Hand-over after the customer visit

The customer moulds toys under contract for a large toy brand and meets it for price talks every year. They want a remote control humanoid toy robot, an astronaut, for children from six up. They expect 100,000 sets a year. Robot, battery pack and remote control may cost USD 15 ex works, and 3 % less is asked each year after.

Play: it steps or glides, turns both ways, raises each arm separately, shoots a dart from one arm and small discs from the other (three or more without reloading), lights up and plays songs. It should glide at 0.15 m/s or more on smooth, dry indoor floors, and stand on an 8° slope with both arms level.

Sizes: 320 mm tall, and about 1,000 g for the whole set. It takes the customer's removable pack: 4.8 V, 57.5 x 51 x 14.6 mm, charged outside the robot. The infrared remote runs on two AA cells, works from 4 m, gives at least 20 commands by single presses and stays within 130 x 90 x 35 mm.

Rough handling:
- A child forces an arm at any point of its travel, and leans on the hand with 30 N at the end of it.
- A child pulls a foot sideways with 40 N at the sole.
- Nothing may break in either case.

Safety:
- A shot carries less than 0.05 J.
- No projectile may fit in the small-parts cylinder of ISO 8124-1.
- A nail or match pushed into a muzzle must not be shot out.
- Battery doors open only with a tool, and whatever fastens them stays attached.
- No wire shows outside.

Processes and suppliers are open.

The designer's answer:

**What the floor and the child ask**

Of the 1,000 g, I allow about 870 g for the robot, so 8.5 N stands on two feet. The hard cases are not play but abuse: 40 N sideways at a sole, and 30 N on a hand. The price rules out an actuator in every joint.

**Walking without hip motors**

A true biped step must bring the weight over one foot. With the legs 94 mm apart, that takes 8.5 N x 47 mm = 400 N mm at the hip, from a servo for roll besides one for pitch, in each leg. Four such servos do not fit USD 15. One motor with cranks at the hips would step, but neither glide nor steer.

So each foot gets a driven wheel, and the hips are passive. Both wheels together glide. A short pulse on one wheel pushes that foot ahead, and a longer one, with the legs at their stops, turns the robot. Two motors do everything below the waist.

Each thigh is 65 mm from hip to knee and swings 8° each way. A parallel link keeps the sole flat, and a rocker under the hips makes the legs swing against each other. The body's weight tries to spread them, with about 6.3 N x 65 mm = 410 N mm/rad. A 3.2 N/mm spring in each thigh, at a 12 mm lever, answers with 2 x 3.2 x 12² = 920 N mm/rad, less some 130 through its preload, so the legs return to the middle.

The wheel axle lies 14.4 mm behind the leg's pivots and the toe roller 50 mm ahead of them. With the centre of mass just ahead of the hips, the wheels take three quarters of the weight and grip. The toe rollers' rubber resists yaw with about 2.1 N x 0.8 x 64 mm = 108 N mm. I estimate that a full stride needs 70, so it steps before it skids, but not by much. A heel roller, 20 mm behind the wheel and 0.4 mm off the floor, catches a backward lurch after 1.1°.

A size 130 motor on this supply runs free at about 8,900 rpm and stalls at 2.5 mN m. Stages of 10:36, 10:36 and 10:38 give 49.2:1. At a loaded 139 rpm, the 27 mm wheel makes π x 27 x 139 / 60 = 197 mm/s. A tyre that carries 3.2 N slips near 3.2 x 0.8 x 13.5 = 35 N mm. The drive can give about 85, so the wheel spins before the motor stalls.

**The hip under a sideways pull**

40 N at the sole, 179 mm below the hip, is 7.2 N m. On one 6 mm axle through both legs that is 7,160 / 21.2 = 340 MPa. An unhardened low-carbon pin has no margin there, so this axle is 23MnB4 at 35 HRC, cropped from wire with rolled clip grooves. It lies in a moulded ABS beam whose bores are drilled afterwards, so that they hold it at their mouths. The pelvis closes round the beam, and ribs and struts in its front half carry the load up to the waist.

**Arms that may be forced**

An arm of about 92 g, held level, needs some 0.9 N x 80 mm = 72 N mm. Spur stages like the feet's 49:1 would leave 1.5 N mm on the stopped motor, and the arm would sag. A single-start worm with a lead angle of 4.8° holds it without a brake. With a 36-tooth wheel and stages of 10:36 and 10:60 the ratio is 778:1, and the same 130 motor turns the arm at about 60°/s.

A locked worm would strip if a child forced the arm, so the last gear drives the hub through a toothed nylon ring, pressed on by a 30 N spring. I estimate that it clicks over at 0.25 N m. Travel runs from 24° to 106° from hanging; 1.5° past either end, two lugs on the hub meet blocks on the gearcase, so a forced arm bypasses the gears. 30 N at 139 mm is 4.2 N m; the hub's weakest section, the wings that the arm's shells grip, then sees about 39 MPa, against some 60 for acetal.

The hub is a tube with a 6.8 mm bore, and the arm's leads pass through it with their plugs on.

**Two launchers, one principle**

The child could cock a spring by hand, but would then have to walk to the robot after each disc. In each forearm an N20 gearmotor turns a snail cam that draws a striker back and lets it fall 7.5 mm. The spring's mean force is about 4 N, so a shot has at most 4 x 7.5 = 30 N mm, or 0.03 J.

The longest rod that the small-parts cylinder hides is its diagonal, √(57.1² + 31.7²) = 65.3 mm, so the dart is 66 mm long. Its striker is a trough that hits only a shoulder halfway along the dart; a match or a headless nail should lie in the trough unstruck, but a nail's head wider than the trough's 3.3 mm meets its rim. The other arm holds four foam discs of 22 mm, which drop in turn when the arm is level. They fit in the cylinder: a disc too big for it would have to exceed 31.7 mm and need a wider magazine.

**Materials and what the price decides**

At 100,000 a year the rigid plastic pieces are injection moulded: ABS half shells with 1.8 mm walls and 1.5° of draft, polycarbonate where light passes, acetal for gears, wheels and strikers. Price decides three things:
- One compound gear serves eight places, in feet and shoulders. The worm therefore runs on straight teeth, with its flanks eased by 0.03 mm.
- Wheel axles and foot gear pins are cropped and knurled wire, not turned parts.
- Shoulder plates and twin lenses fit both sides from one tool each.

**Supply, leads and remote**

The pack lies in a backpack. A 54 x 41 mm board in the chest carries the controller, sound and three double motor bridges. Its sockets differ in their number of poles or their pitch; only left and right leads share a plug, and they share its pin-out too. Leg leads are laid into a slot of the hip beam and run down inside the thighs.

The receiver sits in the head behind a slit and looks 12° upward, toward a standing child. In the remote, a silicone mat closes 22 contacts, and the two cells lie across its back.

**Assembly and service**

The board goes into the torso's front half. Helmet, arms and hips are built aside, plugged in and laid in. The rear half then closes the torso and locks the helmet's collar, and the backpack is screwed onto it. The torso can be opened again with a screwdriver; an arm opens only once its cemented shoulder plate is prised off, and a leg comes off only once its hip cap is. Each battery door has a captive M2.5 screw in a pressed-in nut.

**Check against the brief**

- Height: met, 320 mm at the top of the dome. Mass: about 1,000 g by estimate, to be weighed.
- Pack: met, with 58.6 x 51.5 x 14.8 mm free between the bay's ribs and the door.
- Gliding speed: met by calculation, 0.2 m/s against 0.15. Stepping is open loop, and its stride shortens on a slippery floor; to be tested.
- Turning both ways: met by calculation; the wheels' grip gives 3.2 N x 0.8 x 94 mm = 240 N mm against the toe rollers' 108.
- Separate arms: met, with a motor in each shoulder. Lights and songs: five LEDs and a loudspeaker are drawn; the songs are still to be programmed.
- 8° slope: to be tested; I estimate that it tips backward at 11°. Nor may it roll: each stopped foot motor must hold 8.5 N x sin 8° x 13.5 mm / (2 x 49.2) = 0.16 N mm.
- 40 N at a sole: to be tested. The axle holds, with 340 MPa against a tensile strength of some 1,100, but I put the pelvis's seat at only about 50 N.
- Forced arm and 30 N at the hand: to be tested. The clutch slips later if it runs dry, and the ABS stops and ribs are unproven.
- Shot energy: met, 0.03 J of the 0.05 allowed. Discs without reloading: met, four for the three asked.
- Small-parts cylinder: met by the dart as drawn, but by only 0.7 mm, so moulded samples must be gauged; **missed by the discs**. Before release they must grow to 34 mm, with forearm, magazine, muzzle and striker to suit.
- Nail or match: to be tested on both arms, and **missed by both** as drawn. The dart's bore of 5.8 mm lets in a nail head first; the head stops at the rim of the 3.3 mm trough, and the striker shoots the nail out. The disc's striker has no trough, so that side is the weaker: its finger can hit a nail in an empty magazine, and a struck disc can push out one that lies ahead of it. Before release, striker and muzzle of both arms must change so that none of this can happen. The model has neither these changes nor the larger discs yet: it still has the 22 mm discs, with the forearm, magazine, muzzle and striker made for them.
- Remote: 22 commands for 20, met; about 118 x 81 x 30 mm within 130 x 90 x 35, met; 4 m, to be tested, as the receiver's margin is thin.
- Doors: met, by the captive screws. Hidden wires: **missed at the knees**, where the leg leads cross a 6.5 mm gap that the shin's tongue screens only in front, and not to its full height. Shin or thigh must close its front and sides before release.
- Price: not costed, neither the USD 15 nor the 3 % less each year; priced parts and tools must settle both before an offer. Driven feet, shared gears, wire axles and two-sided trim serve it.

One more weak spot: the striker springs work at up to about 680 MPa, which leaves little reserve for a very long life. Nothing is sealed, so the toy must stay dry.

design.py (build123d, millimetres) builds the pieces and their assembly, and ends with product, the parts list, where each made piece names the folder of its shop programs. Part 1 of 5:

FILE: design.py
"""Infrared toy biped"Spaceman" with its gamepad: moulded ABS shells, two geared shoulders, two driven feet, two launchers."""
import functools
import math
from bisect import bisect
from itertools import accumulate, count as counter

from build123d import *


# Mouldings
WALL = 1.8
RIB = 1.1  # at its tip
TRIM = 1.3  # thickness of the pegged-on armour plates
GLUE = 0.06  # cement gap under a plate
DRAFT = 1.5
RIB_DRAFT = 0.6
SHUT_DRAFT = 3  # on the sides of deep gaps, along which the cavity shuts on the core
CORNER_R, END_R = WALL / 2, 1.2  # inside corners between walls, and round the flat ends of limbs
SKIRT = 3  # how far a form runs on past the parting before it is trimmed
PLAY = 0.15  # a side, on moulded pivots and pockets

# Self-tapping screws 2.6 x 8 for shells, 2.2 x 6.5 for gearcases and boards
POST_D, PILOT_D, SHANK_HOLE_D, WELL_D, WELL_FLOOR, SPIGOT = 4.8, 2.05, 2.9, 5.4, 1.8, 1.2
SMALL_POST_D, SMALL_PILOT_D, SMALL_HOLE_D = 4.2, 1.7, 2.4

# Gears, module 0.5, and the bought units that drive them
MODULE, BACKLASH, SHIFT = 0.5, 0.07, 0.3
PINION_Z, WHEEL_Z, AXLE_GEAR_Z, ARM_GEAR_Z = 10, 36, 38, 60  # teeth
GEAR_ROOM = 0.35  # from the tips of the teeth to any boss
STAGE = MODULE * (PINION_Z + WHEEL_Z) / 2  # centre distance
WHEEL_W, PINION_W, SHAFT_D = 2.5, 3.5, 2
GEAR_GATE_R = 3.6  # the compound gears' gate lies outside the bosses that they bear on
MOTOR_D, MOTOR_FLATS, MOTOR_L, MOTOR_BOSS_D, MOTOR_SHAFT_L = 20.1, 15.1, 25, 6.1, 9  # size 130
GEAR_MOTOR_MICRO_W = 12  # width
GEAR_MOTOR_MICRO_H = 10  # thickness over the flats
GEAR_MOTOR_MICRO_GEARS = 9  # gearbox length
GEAR_MOTOR_MICRO_CAN = 15  # motor length behind the gearbox
GEAR_MOTOR_MICRO_BACK = 27  # length behind the front, terminals or encoder included
GEAR_MOTOR_MICRO_SHAFT = 3  # shaft diameter
GEAR_MOTOR_MICRO_FLAT = 2.5  # shaft over its flat
GEAR_MOTOR_MICRO_SHAFT_L = 10  # shaft length from the front
GEAR_MOTOR_MICRO_BOSS = 4  # boss round the shaft, diameter
GEAR_MOTOR_MICRO_BOSS_H = 0.8  # boss height
GEAR_MOTOR_MICRO_APART = 9  # the two M1.6 threads, centre to centre
GEAR_MOTOR_MICRO_ENCODER = 0  # width of the encoder's board, 0 without

# Legs. X is the height above the floor, Y runs rearward from the pivots, Z away from the seam.
LEG_X = 47  # seam from the robot's centre
HIP_Z, KNEE_Z = 179, 114
HIP, KNEE = (HIP_Z, 0), (KNEE_Z, 0)
LINK_DROP, LINK_AHEAD = 9, 12  # the parallel link's pivots from hip and knee
LINK_TOP, LINK_FOOT = (HIP_Z - LINK_DROP, -LINK_AHEAD), (KNEE_Z - LINK_DROP, -LINK_AHEAD)
LINK_T, LINK_EYE_R, LINK_AXLE_D, LINK_AXLE_L, LINK_PIN_L = 3, 4.8, 5, 111, 35
HIP_AXLE_D, HIP_CLIP = 6, (5, 11, 0.7)  # hardened, it bears 100 N sideways at a sole; groove, outside and thickness of DIN 6799 5
STRIDE, LEG_POSE = 8, 4
THIGH = [(116.5, -28.5, 4, 4.5), (126, -29.5, 10, 4.5), (145, -28.5, 14, 4.5), (162, -25.5, 14, 4), (176, -21, 11.5, 3.6), (184, -15, 8, 3.2), (188.5, -8, 3.5, 3)]
THIGH_IN, THIGH_OUT, THIGH_FLARE = 17.2, 10.4, 4.8  # heights of the halves at the hip; degrees by which the outer face flares
HIP_BARREL_D, KNEE_TONGUE_D, CLIP_SEAT, CLIP_SLIDE = 21.6, 19, 7.6, 7.4
HIP_GROOVE, HIP_AXLE_END = LEG_X + CLIP_SEAT + 0.15, LEG_X + CLIP_SEAT + 2.55
THIGH_SCREWS = [(162, 8.6), (139, -22.4)]
THIGH_POD = [(128, -12, 1), (136, -17, 1), (156.5, -17, 1), (156.5, 7, 1), (134, 7, 1), (128, 0, 1)]
THIGH_POD_H = 28
THIGH_POD_PADS = [[(145.6, -17.4), (154.6, -17.4), (154.6, -15.4), (145.6, -15.4)], [(131, -14.4), (135.8, -17.4), (142.6, -17.4), (142.6, -15.4), (132, -12.8)]]
THIGH_TERRACES = [(126, 158, 0.5, 9), (128, 160, 1, 4.4)]  # on its back: ends, height, half width
HIP_PLATE = [(1, -9, 2), (-13, -19, 6), (-56, -23, 1), (-56, -18, 1), (-33, -10, 4), (-26, 4, 2), (-3, 8, 2)]  # from the hip
HIP_PLATE_PEGS, HIP_CAP_D, HIP_DIMPLE = [(-22, -4), (-36, -16.5)], 21, (-14.6, -12.4)
ROCKER_Z, ROCKER_TIP_D, ROCKER_REACH, ROCKER_T = 163.5, 4.6, 30.8, 3
LEG_SPRING = dict(wire=0.7, outer=6, active_coils=5, free_length=16.2, fitted_length=14)
LEG_SPRING_AT = (138, -3.2)  # its seat in the thigh
SHIN = [(14, -32, 30.8, 25, 3.4, 6), (30, -31, 28, 24.7, 3, 6), (52, -27, 23, 24.2, 2.4, 4.6), (76, -23.8, 19, 22.8, 2.4, 3.6), (94, -24.4, 14.5, 21.6, 2.7, 3.4), (110, -26.6, 11, 20.6, 3.2, 3.4)]
FOOT_DECK = 25
FOOT_BASE = [(2, -60.6, 36.5, 25, 2.8, 5), (5, -62.6, 38.5, 26.4, 2.8, 5), (11, -63.4, 39, 26.9, 2.8, 5), (16, -63.4, 37.5, 26.8, 2.8, 4.8), (20.5, -62.6, 32, 26.3, 2.8, 4), (FOOT_DECK, -60.4, 18, 25, 2.8, 3)]
KNEE_EAR_D, KNEE_EAR_IN, KNEE_EAR_OUT = 22, 17.7, 22.4
ANKLE_POD_Y, HEEL_POD_H = 9, 24
ANKLE_POD = [(15, 7.2, 34), (40, 7, 34), (57, 6.8, 34), (67, 5.8, 31), (84, 5.2, 27.4), (94, 4.2, 23.6)]  # height, half width, top
HEEL_POD = [(5, 10.4), (9, 11.8), (15, 12), (22, 10), (26, 6.4)]  # height, radius
ANKLE_STRAP, ANKLE_RAMS = (38, 49, 36.4), [(27, 37), (50, 58)]
HEEL_BAND, GREAVE_PIP = (25, 32), (96, -16)
SHIN_SCREWS = [(14, -52), (64, 9), (31, 22.5), KNEE]
SHIN_VENTS = [[(z + 6, -7.4 - k), (z, -14.6 - k), (z - 7, -15.4 - k), (z - 1, -8.2 - k)] for k, z in enumerate((72, 63.5, 55))]
TOE_CAP = [(FOOT_DECK + 0.05, 39.4, 23.8), (33, 36.2, 22.2), (42.4, 26.4, 18.4)]  # height, reach ahead, half width
INSTEP_CAP = [(42.4, 26.1, 18.2), (48.2, 18, 14.2), (52.6, 7.4, 7.4)]
TOE_CENTRE = -20
INSTEP_PEG = (0, -36, 40.4)  # its tip
CALF_LAMP_Z, CALF_LAMP_Y, LAMP_D = 74, 24.5, 7
ROLLER_D, ROLLER_HUB_D, ROLLER_W, ROLLER_FLANGE, ROLLER_PIN_L = 9, 6.4, 10, 0.9, 24
# A foot stands on its driven wheel, which lies behind the centre of mass and takes three quarters of the weight, and on its toe roller.
# The heel roller catches a lurch before the body gathers speed, and leaves the tyre room to wear and settle.
HEEL_LIFT, WHEEL_Y = 0.4, 14.4
ROLLERS = [(ROLLER_D / 2, -50), (ROLLER_D / 2 + HEEL_LIFT, 34.4)]  # toe and heel
# Foot gearcase, from the axle and the motor's face
WHEEL_D, TYRE_T, TYRE_W, AXLE_D, FOOT_BOX_Z, FOOT_BOX_LEAN = 27, 2, 8, 2.5, 7.3, 28
FOOT_STAGES = (AXLE_GEAR_Z, WHEEL_Z, WHEEL_Z)
FOOT_CENTRES = [0, *accumulate(MODULE * (PINION_Z + count) / 2 for count in FOOT_STAGES)]  # axle, second gear, first gear, motor
FOOT_PLATE_T, FOOT_BOX_IN, FOOT_BOX_OUT = 2, 11.7, 13.4
FOOT_BOX = [(-11.7, -11.7, 11.4), (41, -11.7, 7), (41, 11.7, 7), (-11.7, 11.7, 11.4)]
FOOT_EARS = [(27, -15.4), (27, 15.4)]
FOOT_BOX_SCREWS = [(FOOT_CENTRES[1] + STAGE / 2, y) for y in (-10.5, 10.5)]
FOOT_LAYERS = (2.3, 5.3, 8.6)  # first gear, second gear, axle gear
AXLE_GEAR_TOP = FOOT_LAYERS[2] + WHEEL_W  # a boss of the case takes its thrust, and the gate's scar runs 0.6 clear
AXLE_ENDS, FOOT_PIN_L = (-11.5, 13.5), 14

# Pelvis and torso halves. X is the height above the floor, Y runs across, Z away from the seam.
SHOULDER_Z, TORSO_X = 261, 41.6
WAIST_TOP, NECK_HALF, NECK_DEEP = 211.8, 16, 12
BEAM = (165.4, 190.5, -18.6, 11.6)  # the hip beam's middle block: heights, front, rear
BEAM_HALF, BEAM_REACH, BEAM_RIBS = 13.6, 29.2, (60, 120, 180)
BEAM_SEAT, BEAM_SEAT_TIP = (1.35, 12), 4  # faces of the pelvis's two channels on the beam, and their tips, which stop short of the legs' wires
BEAM_BORES = {HIP: HIP_AXLE_D + 0.1, LINK_TOP: LINK_AXLE_D + 0.1}
WAIST = [(191, 25.4, 21, 3), (201, 25.4, 21, 3), (WAIST_TOP, 25, 20.5, 3)]  # height, half width, depth, fullness
BELLY = [(-3, 25.5, 25.1), (11, 24, 24.2), (23, 20.2, 21.4), (31, 9, 11.6)]  # depth, half widths below and above
BELT = [(-7, 27.6), (22, 27), (33.6, 14.9)]  # depth, half width
COD = {True: [(159.6, 9.8, 20, 5), (164, 11.4, 28, 6), (172, 12.6, 31, 6), (193, 13.2, 31.4, 6)], False: [(159.6, 9.8, 12, 4), (164, 11.4, 17, 5), (172, 12.6, 20.6, 5), (193, 13.2, 22, 5)]}
BELT_POD = (192.9, 205, 32, 9.5)
PELVIS_SCREWS = [(202, -20), (202, 20)]
SPEAKER_Z, SPEAKER_Y = 192, 24.4
SPEAKER_D = 28  # outside diameter
SPEAKER_H = 5  # depth over all
SPEAKER_RIM = 2  # width of the gasket on the rim
SPEAKER_RIM_H = 0.6  # gasket thickness
SPEAKER_TRAY = 2.6  # basket depth, rim to floor
SPEAKER_FLOOR = 22  # diameter of the basket's floor
SPEAKER_CUP = 13.5  # magnet cup diameter
SPEAKER_VENT = 2.2  # vents in the floor
CHEST = [(212, 30, 23, 2.3), (217, 36.4, 29.5, 2.3), (225, 40.4, 35.4, 2.3), (237, TORSO_X, 41, 2.25), (251, TORSO_X, 44.6, 2.2), (263, 41.4, 45.6, 2.2), (278, 40.6, 44, 2.2), (292, 38.6, 38, 2.2)]
BACK = [(212, 30, 19, 3), (217, 36.4, 22.5, 3), (225, 40.4, 24.6, 3), (237, TORSO_X, 25.4, 3), (251, TORSO_X, 25.4, 3), (263, 41.4, 25, 3), (278, 40.6, 24, 3), (292, 38.6, 22, 3)]
BACK_Y = 28  # the face that carries the backpack
PACK = [(226, 33, 4), (234, 39.4, 5), (291, 39.4, 8), (304, 28, 5)]
TORSO_SCREWS = {(223.4, -30.4): 0, (223.4, 30.4): 0, (284, -33): 6, (284, 33): 6}  # and how far behind the seam their posts end
BACK_PAD = [(217, 19), (219, 32), (225.4, 36.6), (225.4, 19)]  # round each lower screw
PACK_SCREWS = [(244, 0), (285, 0)]
SWITCH_Z, SWITCH_Y, SWITCH_SEAT = 219.4, 31, 23.4
COLLAR_AT, COLLAR_TILT, COLLAR_R, COLLAR_H, DOME_R, DOME_RISE = (0, -15, 284.6), 28, 39.4, 4.4, 35.5, -0.2  # middle of the dome's rim
DECK_DROP = 2.6
# Three hooks of the collar slide down under a lip of the chest, and the back locks them there
NECK_OPENING, NECK_LIP_END, HOOK_T, HOOK_TOE = [(-30.1, 9), (-13, 24.1), (40, 24.1)], 5, 1.5, 3
FRONT_HOOK, SIDE_HOOK = (-30, 8), (-12, 2, 24)  # face and half width; ends and face
BUTTON_Z, BUTTON_D, BUTTON_TRAVEL, BUTTON_PLAY = 234.5, 18, 0.5, 0.4  # its switch clicks at half the travel; the play keeps it from holding that down
TACT_SWITCH_W = 6  # body, both ways
TACT_SWITCH_H = 5  # height of the button's top over the board
TACT_SWITCH_HB = 3.5  # height of the body over the board
TACT_SWITCH_BUTTON = 3.5  # button diameter
TACT_SWITCH_RIM = 5  # height of the button's round part; below H if a square head for a cap stands on it
TACT_SWITCH_SQ = 0.0  # side of the square head, 0 if none
TACT_SWITCH_PX = 8  # terminals apart along x, middle of hole or pad
TACT_SWITCH_PY = 4.5  # terminals apart along y
TACT_SWITCH_LEG = 0.7  # terminal width
TACT_SWITCH_PIN = 0  # terminal length below the board's top, 0 for surface mount
TACT_SWITCH_SPAN = 9  # width over the terminals
BREAST = [(213.5, 9, 39, 3, 3, 27), (220, 13, 45.6, 3, 3, 30), (230, 15.6, 50.2, 3.2, 3.2, 34), (241, 17.4, 51.6, 3, 3, 38), (251, 13.6, 52, 2.6, 2.6, 41), (257, 11, 51.6, 2.4, 2.4, 42.6), (261.9, 7.6, 50.2, 2.3, 2.3, 43.6)]
BREAST_PANEL = [(244.4, 4.8), (251, 11), (256.6, 8.6), (260.4, 4.8)]
BREAST_PEGS = [(219, 0), (254, 0)]
BROW = [(247, 18.5, 1), (251, 16.6, 1), (256.5, 26, 1), (263.5, 25.6, 1), (272.5, 36.4, 1.5), (268, 43), (258.4, 43), (248.6, 28, 1)]
BROW_CROWN = [(258, 28.4, 0.5), (262.6, 28, 0.5), (268, 34.6, 0.5), (263, 35.6, 0.5), (256, 32.4, 0.5)]
BROW_SLOT, BROW_PEG = ((250.3, 20.8), (252.6, 28.4)), (259.4, 30.6)
RIB_PLATE = [(224, 15.4, 0.5), (241, 18.4, 0.5), (246.2, 18, 0.3), (247.8, 28.4, 0.5), (250.4, 31.4, 0.5), (243, 36.4, 0.5), (234.4, 41), (234.4, 46), (224.6, 46), (226, 38.4), (231.6, 28.6, 0.5), (222.4, 22.6, 0.5)]
RIB_FACET, ROSETTE_D = [(224.4, 16), (241, 19), (245.7, 18.6), (247.2, 28.4), (245.6, 32.4), (223.4, 22.2)], 6.4
RIB_PLATE_PEG = (242.4, 23.4)
HOSES, HOSE_D = [[(246.4, 30.4), (240.6, 29.2), (236.4, 24.6), (234.8, 19.4)], [(227.4, 27.6), (228.6, 22), (229.2, 18)]], 3  # rows of round links
BOARD_Y, BOARD_T, BOARD_W, BOARD_H, BOARD_Z = 21, 1.2, 54, 41, 240  # front face, sizes, middle
BOARD_HOLES = [(-23.5, 17), (23.5, 17), (-23.5, -5.5), (23.5, -5.5)]
SOCKETS = {"battery": (-20.5, -14.5), "left leg": (8.4, -16.4), "right leg": (-8.4, -16.4), "speaker": (0, -16.4), "left shoulder": (11.6, -11), "right shoulder": (-10.6, -11),
           "left arm": (0, 3), "right arm": (0, 9), "head": (0, 15)}  # on the board's back
PACK_Y, PACK_FLOOR_Y = 55.6, 36.4
BATTERY = (51, 57.5, 14.6)  # 4 x AA
PACK_BAY = (235.6, 290.4, 29.3, PACK_FLOOR_Y, PACK_Y)  # heights, half width, floor, top
BAY_WALL = 1.6
DOOR_TABS, DOOR_SEAT, DOOR_NUT_SEAT = (-14, 14), WALL + 2.3, 6.4  # hooks, depths of the ear that sinks the screw's head and of the nut's seat
DOOR_THREAD, DOOR_NUT, DOOR_WASHER = 2.5, (5, 2), (6, 0.5)  # an M2.5 screw in a pressed-in nut; a washer grips its thread under the door, so that it stays captive
HANDLE_TOP, HANDLE_W, HANDLE_T = 318, 6.4, 6
HEAD = [(-19.5, 7.5, 4, 2.6), (-15, 13.5, 13, 2.8), (-8, 17.8, 21.4, 2.8), (2, 19.8, 25.6, 2.6), (12, 19.8, 26, 2.5), (21, 17, 21.8, 2.4), (27, 10, 9, 2.2)]  # along the collar, half width, top, fullness
VISOR = [(8, 7), (11.4, 8.6), (12, 17), (6.6, 17), (-10.4, 8), (-10.4, 4), (-3.4, 3)]
VISOR_BAR = [(11, 8.9), (5, 11.6), (-10, 7.4), (-10, 4.4), (-3, 3.6), (7, 6.6)]
BEADS, BEAD_R = (27, 44, 62), 27.6
PANE_SUNK = 0.5  # of the sensor window in the head's wall
RECEIVER_AT, RECEIVER_TILT = (-2.7, 0, 14.7), 40  # its lens stands close behind the slit in the brow and looks a little upward
RECEIVER_RIBS, SLIT_RELIEF = (-2, 2.4, 2.4, 4.2, 18), (-5, -2.6, 4.5)  # ends, faces and tip of its seat; ends and half width of the thin wall over the slit
HEAD_LEDS = [(-23, -7.6), (-23, 7.6)]

# Shoulder gearboxes. X is the height from the shoulder's axis, Y runs rearward, Z outward from the robot's centre.
ARM_STAGE = MODULE * (PINION_Z + ARM_GEAR_Z) / 2
WORM_D, WORM_ENDS, WORM_X = 6, (-6.3, 3.7), 22  # pitch diameter, ends from the mesh, its plane
WORM_EASE = 0.03  # off each flank, for the lead angle against straight teeth and for runout
SECOND_GEAR = (-math.sqrt(ARM_STAGE ** 2 - 1.5 ** 2), 1.5)
WORM_GEAR = (SECOND_GEAR[0], SECOND_GEAR[1] + STAGE)
WORM_AT = (WORM_GEAR[0], WORM_GEAR[1] + MODULE * (WHEEL_Z / 2 - SHIFT) + WORM_D / 2)
ARM_MOTOR_X = WORM_AT[0] + 8.5  # its face
ARM_BOX_IN, ARM_BOX_WALL, ARM_BOX_R = 10.2, 1.5, 17.8  # half depth inside, wall, radius round the arm gear
ARM_BOX_BOTTOM = SHOULDER_Z - 29.2
ARM_BOX = [(18.2, -ARM_BOX_R, 16), (18.2, 34.3, 1.5), (-24, 34.3, 3), (-29.2, 21, 6), (-29.2, -10, 8), (-12, -ARM_BOX_R, 8)]
ARM_BOX_SCREWS = [(-13.6, -13), (13.6, 13.6)]
ARM_LAYERS = (WORM_X - WHEEL_W / 2, WORM_X + 1.75, 26.8)  # worm gear, second gear, arm gear
ARM_GEAR_TOP, ARM_BOX_FACE = 30, WORM_X + ARM_BOX_IN + ARM_BOX_WALL
HUB_D, HUB_SEAT_D, HUB_BORE, HUB_ENDS = 13.4, 12, (6.8, 7.6), (8.4, 55)  # the arm's plug passes through the bore
HUB_GROOVE, CLUTCH_CLIP, CLUTCH_WASHER = 12.4, (10, 20, 1.2), (12, 18, 0.5)  # inside, outside and thickness of DIN 6799 10 and of a DIN 988 shim
KEY_W, KEY_FLOOR = 2.6, 4.7  # the two keyways in which the clutch ring slides
LUG_R, LUG_W, LUG_T, OVERTRAVEL = 13, 8, 3, 1.5  # the hub's two lugs meet blocks on the case so many degrees past each limit switch; they bear 60 N at the hand
ARM_IN = 42.6  # inner face of the arm
WING_ENDS, WING_R, WING_T, WING_RIB = (ARM_IN + WALL + 0.2, 52.8), 10.3, 3, 8.7  # the hub's wings, which ribs of the arm's shells pinch
CLUTCH_TEETH, CLUTCH_RISE, CLUTCH_RAMP, CLUTCH_TOOTH_W, CLUTCH_D, CLUTCH_BACK = 8, 0.8, 30, 3.5, 15.4, 23
CLUTCH_SPRING = dict(wire=1.3, outer=15.2, active_coils=2.5, free_length=15.9, fitted_length=8.85)  # 30 N
ARM_RANGE = (24, 106)  # the forearm from hanging straight down
LIMIT_R, LIMIT_MIDDLE = 13.2, sum(ARM_RANGE) / 2 - 90  # the limit switches' circle, and the direction of the clutch ring's finger at half travel

# Arms. X runs down the forearm, Y outward, Z away from the seam, which steps back by ELBOW_BACK from shoulder to elbow.
SPLAY = {"left": 22, "right": 17}
ARM_ROOT = {"left": 53.6, "right": 64}  # where the forearm's line meets the shoulder's axis
WRIST = {"left": 97, "right": 95}
ARM_POSE = {"left": 90, "right": 40}
ELBOW_BACK, SEAM_STEP = 18, (25, 45)
SHOULDER = [(ARM_IN, -26, 23.5, 24, 2.2), (49, -25.4, 23.4, 23.8, 2.2), (56, -21.5, 22, 22.8, 2.3), (66, -18.6, 17.5, 20.6, 2.4), (76, -16, 9.5, 16.2, 2.4), (82, -13.6, 2, 11.4, 2.4), (84.6, -11, -2.5, 6.4, 2.4)]  # from the robot's centre
LAMP_HOUSE, LAMP_HOUSE_TOP = [(44.4, 1.6, 4), (58.4, 1.6, 4), (58.4, 26.4, 4), (44.4, 26.4, 4)], 26
LENSES = [(51.4, 8.8), (51.4, 18.8)]
SHOULDER_DOTS = {(53.4, -6.6): 2.8, (51.6, -10): 2.8, (55.4, -10): 2.8, (75, -9.6): 3.6}  # and their diameters
SHOULDER_SCREWS = [(50.2, -16.4), (69, 3)]
SHOULDER_PLATE, SHOULDER_PLATE_TILT = [(35.1, 12, 2), (42.4, 21, 4), (54, 20.6, 2), (59, 15.6, 1), (64.4, 14, 2), (68, 7, 2)], 37
UPPER_ARM = [(10, 13.6, 12.5, 15), (25, 13.6, 8.4, 21), (35, 13, 2.4, 26), (45, 12.4, -4, 30), (56, 12, -6, 30)]  # half width, front, rear
UPPER_ARM_Y = {"left": (4.4, 2.2, 0.2, -1.6, -3), "right": (-2, -4.4, -4.8, -4.6, -3.6)}
FOREARM = {"left": [(48, -15.4, 11.4, 12.6, 2.2), (54, -18, 14, 14.6, 2.2), (63, -19.8, 16, 15.6, 2.2), (72, -18, 16, 15.2, 2.3), (80, -16.4, 16, 14.6, 2.3), (94, -15.6, 15.6, 14.4, 2.3)],
           "right": [(44, -17.6, 10, 13.6, 2.6), (52, -20, 16, 16.4, 2.6), (62, -21.8, 20, 18, 2.6), (74, -23.1, 21, 18.4, 2.6), (85, -23.1, 20.6, 18.4, 2.6), (WRIST["right"], -20.4, 19.4, 18, 2.6)]}
DISC_DECK = 20
DART_HOUSE, DART_HOUSE_H = [(45.6, 9.6), (46.4, 21.6, 2), (54, 24.4, 4), (60, 31.6, 4), (68, 35.4, 4), (92, 35.4, 1.5), (92, 9.6)], 13.8
DART_Y, BARREL_D, BARREL_ENDS, BARREL_BORE, BARREL_COLLAR = 26, 12.4, (88, 114), (5.8, 6.2), (17.6, 94.4)
DART_L, DART_D, DART_TAIL, DART_HEAD = 66, 5.4, (3, 32.6), (7.2, 11.6)  # too long for the small-parts cylinder of ISO 8124-1; diameter and length of tail and head
DART_AT = BARREL_ENDS[1] + DART_HEAD[1] - DART_L
FOREARM_SCREWS = {"left": [(89.6, -10.6), (49, -8.6)], "right": [(89.4, -14.4), (54, -13.6)]}
GUARD = {"left": [(49.4, -30), (50.4, 8, 2), (88, 8, 2), (88, -30)], "right": [(54, -30), (51, -6, 4), (51, 6, 4), (56, 30), (76, 30), (83, 10, 4), (83, -10, 4), (80, -30)]}
GUARD_PANEL = [(51, -30), (51.4, -4), (61, -4), (65, 1), (71.6, 1), (71.6, -30)]
GUARD_PEG = {"left": (53, 3.6), "right": (78, 2.8)}
GUARD_WINDOW, ELBOW_KNOB, ARM_LAMP = [(73, -32), (73, -3), (75.6, 5, 1), (85, 5, 1), (85, -32)], (62, -3), (64, -1.6)
CUFF_D, CUFF_L, WRIST_NECK, WRIST_FLANGE, WRIST_BACK = 35, 7.4, 10, 14, -WALL - 2.15
# Launchers: an N20 gearmotor turns a snail cam, which cocks the striker and lets it go
CAM_X, CAM_MOTOR_Y = {"left": 76, "right": 79}, {"left": 13, "right": 7.2}
CAM_LOW, CAM_HIGH, CAM_W, CAM_GAP, CAM_START, CAM_SWEEP = 3.2, 11, 4, 1.7, 215, 270
LAUNCHER_RIB = 1.25
COCKED, STOP_SHORT = 6.9, 0.3  # the lift at which a launcher waits; a rib stops the striker so far short of the cam
STRIKER_T, STRIKER_W, STRIKER_BAR, STRIKER_NOSE = 3, 2.6, 2.5, {"left": 2.5, "right": 7.5}
NOSE_BACK = 0.6  # the nose is so much narrower than the cam, and passes the motor's rib however the striker cants in its guides
SPRING_BEHIND, SPRING_COLLAR = {"left": 5, "right": 0}, (2, 5.6)  # from the cross bar to the spring, which so stays outside the cam's circle; length and width of the collar that it bears on
DART_DRIVE = 4.4  # the trough reaches so far past the dart's shoulder, and never leaves the barrel
TROUGH_W, TROUGH_TOP = DART_TAIL[0] + 0.3, 1  # the dart's striker is a trough round its tail
STRIKER_SPRING = dict(wire=0.5, outer=6.2, active_coils=11, free_length=25.5, fitted_length=9.6)  # 2.9 to 5.3 N, and 680 MPa at most
SPRING_ASIDE = {"left": 0.6, "right": -0.6}  # from the cam's plane toward the cross bar, so that it bears on both sides of its spigot
STRIKER_GUIDES = {"left": (78.4, 86.7), "right": (49.8, 58.4)}
DISC_D, DISC_T, DISC_X, DISC_COUNT = 22, 2.5, 77, 4  # foam
NIB_D, NIB_AHEAD, NIB_PINCH = 2, 3.3, 0.4  # two nibs on the deck keep the lowest disc in until it is struck between them
DISC_BAR_END = -8.4  # the striker's cross bar reaches past its cycle switch
DISC_FINGER = (2.6, 6.6)  # it strikes off centre, which spins the disc
MAGAZINE = [(46, 6, 26, 2.2), (50, 12, 30.4, 2.4), (58, 16, 33.4, 2.8), (70, 17.2, 34.6, 3.2), (88, 17.4, 34.8, 3.2)]  # half width, top, fullness
MAGAZINE_SCOOP = [(59, 11.6, 2), (74, 11.6, 1), (74, 20), (59, 20)]
MAGAZINE_PEGS, SLOT_W, SLOT_H = [(62, -10), (62, 10)], 23.4, 3
LID_ARM, LID_ARM_TOP, LID_CATCH, LID_BARB = (11.55, 12.65), 28.5, 80.6, 0.55  # faces and top of the lid's snap arms, their catches
FIST = [(8, -7.6), (1.8, -7.4), (1.8, 7.4), (8, 7.6), (13, 10.8, 4), (26, 13.4, 3), (34.4, 7.4, 3), (36.4, -8.6, 2), (33, -14.6, 1), (26.4, -14.6, 0.6), (26.4, -11.4, 0.6), (29, -9, 1), (27, -0.6, 3), (19, 0.6, 3), (15, -3, 2), (14, -10, 1)]
FIST_ROOM = [(8.4, -5.7), (3.8, -5.5), (3.8, 5.5), (8.6, 5.7), (13.6, 8.9, 3), (25.6, 11.2, 2), (32.4, 6.4, 2), (34, -8, 1), (31.2, -8, 1), (28.8, 1.2, 3), (18.2, 2.8, 3), (13, -2.2, 2), (12.4, -7.2, 0.6)]
FIST_H, FIST_SCREW, FIST_PEG = 13.6, (11.4, 3.6), (27.4, 6.4)
PALM = [(1.8, -9), (1.8, 9), (8, 12, 3), (24, 8.6, 2), (25, -1.6, 1), (14, -0.8, 5), (6.6, -4.6, 3), (6, -9.4, 1)]
FINGERS = [(21, 9, 1), (31, 6, 5), (40, -4, 5), (41, -13, 2), (38.6, -17.4, 1), (35, -16.6, 1), (35, -11.6, 3), (32.4, -6, 4), (27.6, -2.8, 2), (21, -2, 1)]
MIDDLE_FINGER = [(22, 9.6, 1), (31.6, 6.8, 5), (40.9, -3.6, 5), (42, -14, 4), (38, -23, 1), (34.6, -22, 1), (36, -14, 2), (33.6, -5.4, 4), (22, 0)]
CLAW_ROOM = [(3.8, 0), (3.8, 7), (8.4, 10, 2), (30, 4.2, 4), (38, -4.6, 4), (39, -12.6, 0.8), (37, -12.6, 0.8), (34, -4.6, 4), (28, -0.8, 3), (13.6, 1.2, 4)]
CLAW_WEB, THUMB_GAP = [(5.4, 1), (5.4, -8), (14.4, -10), (21, -8), (22.6, 1)], [(5.7, -18), (6.1, -4.2, 3), (13.8, -0.3, 5), (23, -1), (23, -18)]
CLAW_SCREW, CLAW_KNUCKLE, THUMB_PIVOT, THUMB_PIN_D, THUMB_H = (11, 6), (26.4, 2.3), (14.4, -8.6), 4, 5.4
THUMB = [(1, -5.4), (7.6, -12.4, 3), (16.4, -15.8, 1), (17.8, -11.8, 1), (10.6, -8.2, 3), (5.4, -0.4)]
THUMB_RANGE = (-66, 8)
THUMB_RING, THUMB_RING_SEAT = (4.5, 1), 0.55  # bore and cord of its two friction rings, depth of their seats

# Remote control. X is up, Y runs across, Z away from the seam.
PAD_OUTLINE = [(79.4, 8), (79, 24), (77.4, 38), (73, 49), (62, 56), (45, 57.8), (22, 57.8), (7, 55), (-2.4, 47.4), (-2.4, 39), (8.6, 34.6), (16.4, 25.6), (19, 9)]
PAD_FRONT, PAD_REAR, PAD_FOOT = 8.2, 18, 0.6
PAD_AT, PAD_TURN = (22, -84), -46
SMALL_KEYS, SMALL_KEY_D = [(63.6, 39.6), (59.8, 28.4), (47, 22.2)], 9.6
ARC_KEYS, ARC_KEY_D = [(21.4, 41.4), (29.6, 29), (33.4, 14.8), (34.4, 0)], 12.4
ROCKER_PAD, ROCKER_PAD_D, ROCKER_PAD_REACH = (45.8, 40.2), 22.4, 7.4
STOP_KEY, STOP_KEY_D = (56.4, 0), 11.4
KEY_LOW, KEY_TOP, MAT_T, MAT_MIDDLE = 5.2, 10.2, 1, 44
PILL_D, PILL_T, KEY_TRAVEL = 2.5, 0.5, 1  # the carbon pill in each dome, and its height over the board
PAD_SCREWS = [(69.5, -17), (69.5, 17), (30, -49), (30, 49)]
PAD_BOARD = [(72.6, 4), (74.4, 6), (74.4, 26), (68, 44), (56, 52.4), (22, 53), (15, 47), (15, 38), (22.5, 28), (26.5, 10)]
PAD_BAY = (31, 60.4, 28.2, 1.6, PAD_REAR)  # 2 x AA
CELL_D, CELL_L, CELL_AT, TAG_HOLE_D = 14.3, 50.3, (38.4, 53), 1.7
CELL_Z, CONTACT_W, CONTACT_T = PAD_BAY[3] + CELL_D / 2 + 0.1, 10, 0.4  # the cells' axes, and the square plates of their contacts
CONTACT_GUIDE = (4.2, 6.3, 1.4)  # faces of a grooved rib from its contact's middle, and its reach to each side of the plate
PAD_SHIELD = [(76.6, 2, 1.5), (70, 7.4, 4), (58, 9.6, 6), (44, 5.6, 3), (42, 2, 1)]
PAD_WING = [(65, 9.4), (66, 20.6), (63.6, 21.4), (51, 16.4), (50.6, 8.6)]
PAD_BROW = [(64.6, 9.6), (68, 9.6), (70, 16.4), (76, 16.8), (73, 19.6), (66.4, 19.4)]
PAD_HOSES = [[(63.4, 19.6), (60, 17.6), (58, 14), (57.6, 10.6)], [(52.6, 18), (53.8, 14.4), (54.8, 10.4)]]
PAD_STRIP, PAD_WINDOW, PAD_KNOB = (15, 61), 22, 32.4


# ---------------------------------------------------------------- drafted and lofted forms
SUB = Mode.SUBTRACT


def tan(angle):
    return math.tan(math.radians(angle))


def polar(radius, angle, centre=(0, 0)):
    return centre[0] + radius * math.cos(math.radians(angle)), centre[1] + radius * math.sin(math.radians(angle))


def rect(x0, x1, y0, y1, r=0):
    return [(x0, y0, r), (x1, y0, r), (x1, y1, r), (x0, y1, r)]


def bar(a, b, width, r=0):
    """Corners of a strip from a to b."""
    side = math.degrees(math.atan2(b[1] - a[1], b[0] - a[0])) + 90
    return [(*polar(way * width / 2, side, end), r) for end, way in ((a, -1), (b, -1), (b, 1), (a, 1))]


def both_sides(half):
    """An outline that is symmetric about X, from its corners on the +Y side."""
    return [*half, *((p[0], -p[1], *p[2:]) for p in half[::-1] if p[1])]


def outline(corners, z, inset=0.0, smooth=False):
    """A closed wire at height z, moved in by inset: corners (x, y, radius), or a spline's control points."""
    points = [Vector(c[0], c[1], z) for c in corners]
    count = len(points)
    turn = math.copysign(1, sum(points[k - 1].cross(p).Z for k, p in enumerate(points)))
    ways = [(p - points[k - 1]).normalized() for k, p in enumerate(points)]
    pairs = [(ways[k], ways[(k + 1) % count]) for k in range(count)]
    points = [p + Vector(0, 0, turn).cross(a + b) * (inset / (1 + a.dot(b))) for p, (a, b) in zip(points, pairs)]
    if smooth:
        ring, half = points * 2, count // 2
        knots = [0] * 3 + list(range(half + 1)) + [half] * 3
        clamped = lambda a, b, c: [(a + b * 4 + c) / 6, (b * 2 + c) / 3]
        return Wire([Edge.make_bspline([*clamped(ring[k - 1], ring[k], ring[k + 1]), *ring[k + 1:k + half], *clamped(ring[k + half + 1], ring[k + half], ring[k + half - 1])[::-1]], knots, 3) for k in (0, half)])
    ends, edges = [], []
    for k, (corner, p, (a, b)) in enumerate(zip(corners, points, pairs)):
        if len(corner) < 3 or not corner[2]:
            ends.append((p, p))
            continue
        radius = max(corner[2] - inset * math.copysign(1, turn * a.cross(b).Z), 0.2)
        room = 0.49 * min((p - points[k - 1]).length, (points[(k + 1) % count] - p).length)
        back = min(radius * tan(a.get_angle(b) / 2), room)
        ends.append((p - a * back, p + b * back))
    for k, (start, end) in enumerate(ends):
        edges.append(Edge.make_line(ends[k - 1][1], start))
        if start is not end:
            edges.append(Edge.make_tangent_arc(start, ways[k], end))
    return Wire(edges)


def layers(corners, levels, smooth=False, ruled=True):
    """A loft through one outline at levels (z, inset)."""
    return Solid.make_loft([outline(corners, z, inset, smooth) for z, inset in levels], ruled)


def block(corners, top, base=0.0, inset=0.0, bevel=0.0, draft=DRAFT, skirt=SKIRT, smooth=False):
    """A drafted block that has its outline at base, narrows toward top, and runs on by skirt below base."""
    way = math.copysign(1, top - base)
    high, bevel = abs(top - base) - inset, max(bevel - 0.6 * inset, 0.2) * bool(bevel)
    levels = [(-skirt, 0), (high - bevel, 0), (high, bevel)] if bevel else [(-skirt, 0), (high, 0)]
    return layers(corners, [(base + way * h, inset + h * tan(draft) + more) for h, more in levels], smooth)


def facets(sections, inset):
    """A faceted form through outlines (height, corners); the hollow within its wall has round corners."""
    last, radius = len(sections) - 1, WALL + CORNER_R if inset == WALL else 0
    return Solid.make_loft([outline(rounder(corners, radius), z - inset * (1 if k == last else 0.5), inset) for k, (z, corners) in enumerate(sections)], True)


def depth_at(form, at):
    """The height of a form's skin over a point."""
    return form.find_intersection_points(Axis((*at, 200), (0, 0, -1)))[0][0].Z


def rib(corners, tip, root, draft=RIB_DRAFT):
    """A rib that has its outline at the tip and thickens toward its root."""
    return layers(corners, [(tip, 0), (root, -abs(root - tip) * tan(draft))])


def notch(corners, depth, base=0.0, draft=1):
    """A gap in a wall or rib, open toward the parting."""
    return block(corners, depth, base, draft=draft, skirt=SKIRT + 1)


def eased(hollow, radius, *heights):
    """A hollow with its edges at these heights rounded, so that the walls about it meet in a radius."""
    return hollow.fillet(radius, [edge for edge in hollow.edges() if any(all(abs((edge @ t).Z - z) < 0.01 for t in (0, 0.5, 1)) for z in heights)])


def eased_ends(form, inset, *ends):
    """The hollow within a hull's wall has a radius round its flat ends: 0 the first, -1 the last."""
    crowns = form.edges().filter_by(lambda edge: abs((edge @ 0).X - (edge @ 1).X) < 0.01 and (edge @ 0.5).Z > (edge @ 0).Z + 1).sort_by(Axis.X)
    return form.fillet(END_R, [crowns[k] for k in ends]) if inset == WALL else form


def rounder(corners, least):
    """An outline whose corners have this radius or more."""
    return [(x, y, max([least, *radius])) for x, y, *radius in corners]


def shell_block(corners, top, inset, **more):
    """A block of a shell; the hollow within its wall has round corners in place of a small bevel."""
    if inset != WALL:
        return block(corners, top, inset=inset, **more)
    return eased(block(rounder(corners, WALL + 2 * CORNER_R), top, inset=inset, **{**more, "bevel": 0}), CORNER_R, top - inset)


def turned(profile, at=(0, 0, 0), axis=(0, 0, 1), seam=None):
    """A solid of revolution from corners (radius, height, corner radius)."""
    place = Plane(at, x_dir=seam, z_dir=axis) if seam else Plane(at, z_dir=axis)
    return place * Solid.revolve(Plane.XZ * Face(outline(profile, 0)), 360, Axis.Z)


def pin(at, d, tip, root, draft=RIB_DRAFT, lead=0.0):
    """A round post or core pin along Z that is d across at its tip, with a lead-in chamfer there."""
    way = math.copysign(lead, root - tip)
    nose = [(d / 2 - lead, tip), (d / 2, tip + way)] if lead else [(d / 2, tip)]
    return turned([(0, tip), *nose, (d / 2 + abs(root - tip) * tan(draft), root), (0, root)], (at[0], at[1], 0), seam=(0.8, 0.6, 0))


def bore(at, d, mouth, floor, draft=RIB_DRAFT, lead=0.3):
    """A cored hole along Z that is d across at its mouth, with a lead-in chamfer there."""
    way = math.copysign(1, floor - mouth)
    profile = [(0, mouth - way * 0.05), (d / 2 + lead + 0.05, mouth - way * 0.05), (d / 2, mouth + way * lead), (d / 2 - abs(floor - mouth) * tan(draft), floor), (0, floor)]
    return turned(profile, (at[0], at[1], 0), seam=(0.8, 0.6, 0))


def rod(a, b, d):
    """A cylinder from a to b."""
    way = Vector(b) - Vector(a)
    under = Vector(0.3, 0.2, -1).cross(way).cross(way) * -1
    return Solid.make_cylinder(d / 2, way.length, Plane(a, x_dir=under, z_dir=way))


def slab(x0, x1, y0, y1, z0, z1):
    return Solid.make_box(x1 - x0, y1 - y0, z1 - z0, Plane((x0, y0, z0)))


def below(z=0.0):
    return slab(-400, 400, -400, 400, z - 100, z)


def through(rows):
    """The values of rows at any x, on curves that pass through them and never overshoot."""
    xs = [r[0] for r in rows]
    rates = [[(v - u) / (b[0] - a[0]) for u, v in zip(a, b)] for a, b in zip(rows, rows[1:])]
    slopes = [rates[0], *([2 * p * q / (p + q) if p * q > 0 else 0 for p, q in zip(a, b)] for a, b in zip(rates, rates[1:])), rates[-1]]

    def at(x):
        x = min(max(x, xs[0]), xs[-1])
        k = min(bisect(xs, x), len(xs) - 1) - 1
        h = xs[k + 1] - xs[k]
        t = (x - xs[k]) / h
        return [(1 + 2 * t) * (1 - t) ** 2 * a + t * (1 - t) ** 2 * h * p + t * t * (3 - 2 * t) * b + t * t * (t - 1) * h * q for a, b, p, q in zip(rows[k], rows[k + 1], slopes[k], slopes[k + 1])]
    return at


def quarter(n):
    """Control points of a quarter section from its side to its crown. n: 2 an ellipse, 3 full, 6 nearly square."""
    raw = [[v ** (2 / n) for v in polar(1, angle)] for angle in (11, 34, 56, 79)]
    return [(a / raw[0][0], b / raw[-1][1]) for a, b in raw]


def hull(rows, inset=0.0, floor=-SKIRT, count=10, whole=False):
    """Half of a flowing body along X, drafted down to floor (or both halves, if whole), and moved in by inset.
    Rows: (x, y0, y1, top, n at y0, n at y1, height of the widest line)."""
    at = through([(*r[:5], r[5] if len(r) > 5 else r[4], r[6] if len(r) > 6 else 0) for r in rows])
    first, last, pick = rows[0][0] + inset, rows[-1][0] - inset, min if inset > 0 else max

    def moved(x):
        ring = [(at(x + inset * math.sin(k * math.pi / 24)), inset * math.cos(k * math.pi / 24)) for k in range(-12, 13)]
        return x, -pick(-r[1] - d for r, d in ring), pick(r[2] - d for r, d in ring), pick(r[3] - d for r, d in ring), *at(x)[4:]
    fine = [moved(first + (last - first) * k / 120) for k in range(121)]
    run = [0, *accumulate(math.hypot(b[0] - a[0], max(abs(v - u) for u, v in zip(a[1:4], b[1:4]))) for a, b in zip(fine, fine[1:]))]
    spread, sections = through([(s, r[0]) for s, r in zip(run, fine)]), []
    for k in range(count):
        x, y0, y1, top, n0, n1, base = moved(spread(run[-1] * k / (count - 1))[1])
        middle, half, high = (y0 + y1) / 2, (y1 - y0) / 2, top - base
        lean = min(tan(DRAFT), 0.3 * half / high)
        side = lambda n: [(1, 0 if whole else floor - base), (1, 0.08 * high if whole else (floor - base) / 4), *((a, b * high) for a, b in quarter(n))]
        points = [(-a, h) for a, h in side(n0)] + side(n1)[::-1]
        tilt = 0 if whole else tan(DRAFT) * math.cos(math.pi * k / (count - 1)) ** 3
        points = [Vector(x + tilt * h, middle + a * (half - lean * h), base + h) for a, h in points]
        crown = Edge.make_bspline(points, [0] * 3 + list(range(10)) + [9] * 3, 3)
        sections.append(Wire([crown, crown.mirror(Plane.XY) if whole else Edge.make_line(points[-1], points[0])]))
    return Solid.make_loft(sections)


def joined(solids):
    solids = list(solids)
    return solids[0].fuse(*solids[1:]) if len(solids) > 1 else solids[0]


def flipped(shape):
    return shape.mirror(Plane.XY)


def patch(form, corners, floor=0.5):
    """The part of a form that lies within an outline: a raised panel when the form is grown."""
    return form & layers(corners, [(floor, 0), (floor + 60, 60 * tan(RIB_DRAFT))])

def tie(at, way, width, tip, root, length=10):
    """A web that joins a post to the wall beside it."""
    return rib(bar(at, polar(length, way, at), width), tip, root)


def screw_post(at, root, seam=0.0):
    """The post that takes a shell screw; its tip enters the socket of the other half."""
    return pin(at, POST_D, seam - SPIGOT, root, lead=0.3)


def screw_pilot(at, floor, seam=0.0):
    return bore(at, PILOT_D, seam - SPIGOT, floor, 0.5)


def well_tube(at, root, seam=0.0):
    return pin(at, WELL_D + 2.4, seam, root)


def screw_well(at, top, seam=0.0):
    """Socket, shank hole and head well of a shell screw."""
    seat, socket = seam + SPIGOT + WELL_FLOOR, POST_D / 2 + 0.1
    return turned([(0, seam - 0.05), (socket + 0.35, seam - 0.05), (socket, seam + 0.3), (socket, seam + SPIGOT), (SHANK_HOLE_D / 2, seam + SPIGOT), (SHANK_HOLE_D / 2, seat),
                   (WELL_D / 2, seat), (WELL_D / 2 + (top - seat) * tan(RIB_DRAFT), top), (0, top)], (at[0], at[1], 0), seam=(0.8, 0.6, 0))


def room(hollows, fittings=(), seam=None):
    """What a half shell lacks: its hollows and all beyond the parting, less the ribs and posts that stand in them."""
    empty = joined([seam or below(), *hollows])
    return empty.cut(*fittings) if fittings else empty


def round_block(at, d, top, inset=0.0, edge=1.0, floor=-SKIRT):
    """A drafted barrel with a rounded edge."""
    r, top = d / 2 - inset, top - inset
    return turned([(0, floor), (r - floor * tan(DRAFT), floor), (r - top * tan(DRAFT), top, max(edge - inset, 0.3)), (0, top)], (*at, 0), seam=(0.6, 0.8, 0))


def window(corners, top, base=0.0):
    """An opening through a wall that faces the pull."""
    return block(corners, top, base, draft=RIB_DRAFT, skirt=0)


def stud(at, d, z):
    """A half-round pip on a surface at height z."""
    return turned([(0, -1.2), (d / 2 + 0.05, -1.2), (d / 2, d * 0.3, d * 0.3), (0, d * 0.3)], (*at, z))


# ---------------------------------------------------------------- gears
def teeth(count, shift, z0, z1):
    """An involute spur gear with a tooth on +X."""
    pitch = MODULE * count / 2
    base, tip, root = pitch * math.cos(math.radians(20)), pitch + MODULE * (1 + shift - 0.12 * (shift > 0)), pitch - MODULE * (1.25 - shift)
    involute = lambda r: math.tan(a := math.acos(min(base / r, 1))) - a
    half = lambda r: math.degrees((MODULE * (math.pi / 2 + 2 * shift * tan(20)) - BACKLASH) / (2 * pitch) + involute(pitch) - involute(r))
    radii, edges = (root, (max(root, base) + tip) / 2, tip), []
    for k in range(count):
        rise, fall, after = ([(*polar(r, 360 * n / count + way * half(r)), z0) for r in radii] for n, way in ((k, -1), (k, 1), (k + 1, -1)))
        edges += [Edge.make_three_point_arc(*rise), Edge.make_line(rise[2], fall[2]), Edge.make_three_point_arc(*fall[::-1]), Edge.make_line(fall[0], after[0])]
    return Solid.extrude(Face(Wire(edges)), (0, 0, z1 - z0))


def meshing(at, count, other, other_count, other_turn):
    """The turn at which a gear stands in the gaps of the other."""
    way = math.degrees(math.atan2(other[1] - at[1], other[0] - at[0]))
    return way + (180 - (other_turn - way - 180) * other_count) / count


def swept(at, count, z0, z1):
    """The room that a wheel's teeth need."""
    return pin(at, MODULE * (count + 2 - 2 * SHIFT) + 2 * GEAR_ROOM, z0, z1, 0.5)


def make_compound_gear():
    with BuildPart() as gear:
        add([teeth(WHEEL_Z, -SHIFT, 0, WHEEL_W), teeth(PINION_Z, SHIFT, WHEEL_W, WHEEL_W + PINION_W)])
        add(turned([(3.6, WHEEL_W - 1), (7, WHEEL_W - 1), (7.1, WHEEL_W), (3.5, WHEEL_W)]), mode=SUB)  # web
        Hole((SHAFT_D + 0.08) / 2)
    return gear.part


def make_motor_pinion():
    with BuildPart() as pinion:
        add(teeth(PINION_Z, SHIFT, 0, PINION_W))
        Hole((SHAFT_D - 0.04) / 2)  # pressed on the motor's knurled shaft
    return pinion.part


# ---------------------------------------------------------------- bought parts
def flatted(d, flats, top, length):
    return rod((0, 0, top - length), (0, 0, top), d) & slab(-d, d, -flats / 2, flats / 2, top - length, top)


def make_motor():
    with BuildPart() as motor:
        add(flatted(MOTOR_D, MOTOR_FLATS, 0, MOTOR_L - 5))
        fillet(motor.faces().sort_by(Axis.Z)[-1].edges(), 0.9)
        add(flatted(MOTOR_D - 1, MOTOR_FLATS - 1, 5 - MOTOR_L, 5))  # brush cap
        add([rod((0, 0, -MOTOR_L - 1.5), (0, 0, 1.6), MOTOR_BOSS_D), *(slab(x - 0.2, x + 0.2, -1, 1, -MOTOR_L - 3, -MOTOR_L) for x in (-6.6, 6.6))])
        add(rod((0, 0, -2.6), (0, 0, 2), SHAFT_D + 0.04), mode=SUB)
    return motor.part


def shaft(d, z0, z1):
    return turned([(0, z0), (0.4 * d, z0), (d / 2, z0 + 0.1 * d), (d / 2, z1 - 0.1 * d), (0.4 * d, z1), (0, z1)])


def make_motor_shaft():
    return shaft(SHAFT_D, -2.5, MOTOR_SHAFT_L)


def make_gear_motor_micro_motor():
    end = -GEAR_MOTOR_MICRO_GEARS - GEAR_MOTOR_MICRO_CAN
    top = Align.CENTER, Align.CENTER, Align.MAX
    with BuildPart() as motor:
        Box(GEAR_MOTOR_MICRO_W, GEAR_MOTOR_MICRO_H, 1.5, align=top)  # front plate
        with Locations((0, 0, -GEAR_MOTOR_MICRO_GEARS + 1)):
            Box(GEAR_MOTOR_MICRO_W, GEAR_MOTOR_MICRO_H, 1, align=top)
        with Locations((GEAR_MOTOR_MICRO_W / 2 - 1.1, 1.1 - GEAR_MOTOR_MICRO_H / 2, -0.5), (1.1 - GEAR_MOTOR_MICRO_W / 2, GEAR_MOTOR_MICRO_H / 2 - 1.1, -0.5)):
            Cylinder(1, GEAR_MOTOR_MICRO_GEARS - 1, align=top)  # posts between the plates
        with Locations((-1.8, -1.8, 0.8 - GEAR_MOTOR_MICRO_GEARS)):
            Cylinder(2.9, 3.2, align=(Align.CENTER, Align.CENTER, Align.MIN))  # a middle gear
        Cylinder(GEAR_MOTOR_MICRO_BOSS / 2, GEAR_MOTOR_MICRO_BOSS_H, align=(Align.CENTER, Align.CENTER, Align.MIN))
        Cylinder(GEAR_MOTOR_MICRO_SHAFT / 2 + 0.03, 4, mode=Mode.SUBTRACT)
        with Locations((-GEAR_MOTOR_MICRO_APART / 2, 0, 0), (GEAR_MOTOR_MICRO_APART / 2, 0, 0)):
            Cylinder(0.8, 4, mode=Mode.SUBTRACT)
        with BuildSketch(Plane.XY.offset(-GEAR_MOTOR_MICRO_GEARS)):
            Circle(GEAR_MOTOR_MICRO_W / 2)
            Rectangle(GEAR_MOTOR_MICRO_W + 1, GEAR_MOTOR_MICRO_H, mode=Mode.INTERSECT)
        extrude(amount=-GEAR_MOTOR_MICRO_CAN)
        with Locations((0, 0, end)):
            Cylinder(2.5, 1, align=top)  # rear bearing
        with Locations((-4, 0, end), (4, 0, end)):
            Box(0.4, 1.8, 3, align=top)  # terminals
        if GEAR_MOTOR_MICRO_ENCODER:
            with Locations((0, 0, end - 2)):
                Box(GEAR_MOTOR_MICRO_ENCODER, GEAR_MOTOR_MICRO_H, 1, align=top)
                Cylinder(0.5, 4, align=top)
            with Locations((0, 0, -GEAR_MOTOR_MICRO_BACK)):
                Cylinder(3.8, 3, align=(Align.CENTER, Align.CENTER, Align.MIN))  # magnet on the motor's rear shaft
    return motor.part


def make_gear_motor_micro_shaft():
    with BuildPart() as shaft:
        with Locations((0, 0, -4.5)):
            Cylinder(GEAR_MOTOR_MICRO_SHAFT / 2, GEAR_MOTOR_MICRO_SHAFT_L + 4.5, align=(Align.CENTER, Align.CENTER, Align.MIN))
        with Locations((0, GEAR_MOTOR_MICRO_FLAT - GEAR_MOTOR_MICRO_SHAFT / 2, GEAR_MOTOR_MICRO_BOSS_H + 0.2)):
            Box(GEAR_MOTOR_MICRO_SHAFT, GEAR_MOTOR_MICRO_SHAFT, GEAR_MOTOR_MICRO_SHAFT_L, align=(Align.CENTER, Align.MIN, Align.MIN), mode=Mode.SUBTRACT)
        with BuildSketch(Plane.XY.offset(-4.5)):
            Circle(3.3)
            with PolarLocations(3.5, 22):
                Rectangle(0.9, 0.5)  # teeth of the last gear
        extrude(amount=2.8)
    return shaft.part


def pan_screw(d, length, head_d, head_h, chamfer=0.0):
    """A cross-recessed screw, pointed unless its end is chamfered."""
    end = [(d / 2 - chamfer, -length), (d / 2, chamfer - length)] if chamfer else [(0.1 * d, -length), (d / 2, 0.8 * d - length)]
    with BuildPart() as screw:
        add(turned([(0, -length), *end, (d / 2, 0), (head_d / 2, 0), (head_d / 2, head_h, 0.5 * head_h), (0, head_h)]))
        with Locations((0, 0, head_h)):
            Box(0.55 * head_d, 0.5, head_h, mode=SUB)
            Box(0.5, 0.55 * head_d, head_h, mode=SUB)
    return screw.part


def make_shell_screw():
    return pan_screw(2.6, 8, 4.9, 2.16)


def make_small_screw():
    return pan_screw(2.2, 6.5, 4.2, 1.83)


def coil(spring):
    with BuildPart() as tube:
        with BuildSketch():
            Circle(spring["outer"] / 2)
            Circle(spring["outer"] / 2 - spring["wire"], mode=SUB)
        extrude(amount=spring["fitted_length"])
    return tube.part


def spring_seat(at, spring, root):
    """Half of the pocket in which a spring stands on the parting, pushing toward +X."""
    (x, y), r, web = at, spring["outer"] / 2 + 0.2, RIB + 0.2
    return [rib([(x - web, y - r - web), (x + 3, y - r - web), (x + 3, y - r), (x, y - r), (x, y + r), (x + 3, y + r), (x + 3, y + r + web), (x - web, y + r + web)], 0, root, 0.5),
            rib(rect(x - 0.5, x + 2.8, y - web / 2, y + web / 2), r, root, 0.5)]


def e_clip(groove, outside, thick):
    """DIN 6799, open toward +X."""
    with BuildPart() as clip:
        with BuildSketch():
            Circle(outside / 2)
            Circle(groove / 2, mode=SUB)
            Polygon((0, -groove * 0.42), (outside, -groove * 0.6), (outside, groove * 0.6), (0, groove * 0.42), align=None, mode=SUB)
        extrude(amount=thick)
    return clip.part


def make_led():
    with BuildPart() as led:
        add(turned([(0, 0), (1.9, 0), (1.9, 1), (1.5, 1), (1.5, 5.16, 1.45), (0, 5.16)]))
        add([slab(x - 0.25, x + 0.25, -0.25, 0.25, -4, 0) for x in (-1.25, 1.25)])
    return led.part


# ---------------------------------------------------------------- thighs
def thigh_face():
    """The flat outer face of the thigh, from the hip."""
    return Pos(*HIP, THIGH_OUT) * Rot(0, THIGH_FLARE, 0)


def thigh_form(outer, inset):
    if not outer:
        return [hull([(x, y0, y1, THIGH_IN, n) for x, y0, y1, n in THIGH], inset), block(THIGH_POD, THIGH_POD_H, inset=inset, bevel=2, skirt=4),
                *(round_block(at, d, THIGH_IN + 0.2, inset, floor=-5) for at, d in ((HIP, HIP_BARREL_D), (KNEE, KNEE_TONGUE_D)))]
    flesh = hull([(x, y0, y1, THIGH_OUT + 1.3 + (HIP_Z - x) * tan(THIGH_FLARE), n) for x, y0, y1, n in THIGH], inset)
    barrels = [round_block(at, d, 22, inset, floor=-5) for at, d in ((HIP, HIP_BARREL_D), (KNEE, KNEE_TONGUE_D))]
    return [solid & (thigh_face() * below(-inset)) for solid in (flesh, *barrels)]


def thigh_gaps(outer):
    gaps = [notch(rect(103, 121.8, -25.8, -4.6), 12, draft=SHUT_DRAFT)]  # way of the link, the cable and the shin's tongue
    if not outer:
        way = math.degrees(math.atan2(-LINK_AHEAD, -LINK_DROP))
        swing = LINK_AXLE_D + 2 * math.hypot(LINK_AHEAD, LINK_DROP) * math.sin(math.radians(STRIDE)) + 0.22
        gaps += [window(bar(polar(6.4, way, HIP), polar(19.1, way, HIP), swing, 1.5), 20, 8),  # the link's axle ends the stride in it; the cable and its plug pass above
                 window(rect(ROCKER_Z - 2.6, ROCKER_Z + 2.6, -ROCKER_TIP_D / 2 - 0.2, ROCKER_TIP_D / 2 + 0.2, 0.5), 20, 12)]
    return gaps


def clip_well(grown=0.0):
    """The hip's clip is pushed on from below."""
    r = HIP_CLIP[1] / 2 + 0.5 + grown
    return rect(HIP_Z - r - CLIP_SLIDE, HIP_Z + r, -r, r, r - 0.2)


def eye_cradle(root):
    """Until the leg is on its axles, the spring lays the link's eye in this corner, in line with the window's end."""
    x, y = polar(math.hypot(LINK_AHEAD, LINK_DROP), math.degrees(math.atan2(-LINK_AHEAD, -LINK_DROP)) + STRIDE, HIP)
    reach = LINK_EYE_R + 0.25
    return [rib(rect(x + reach, x + reach + RIB, -26, y + 3), 0.1, root), rib(rect(x - RIB / 2, x + RIB / 2, -26, y - reach), 0.1, root)]
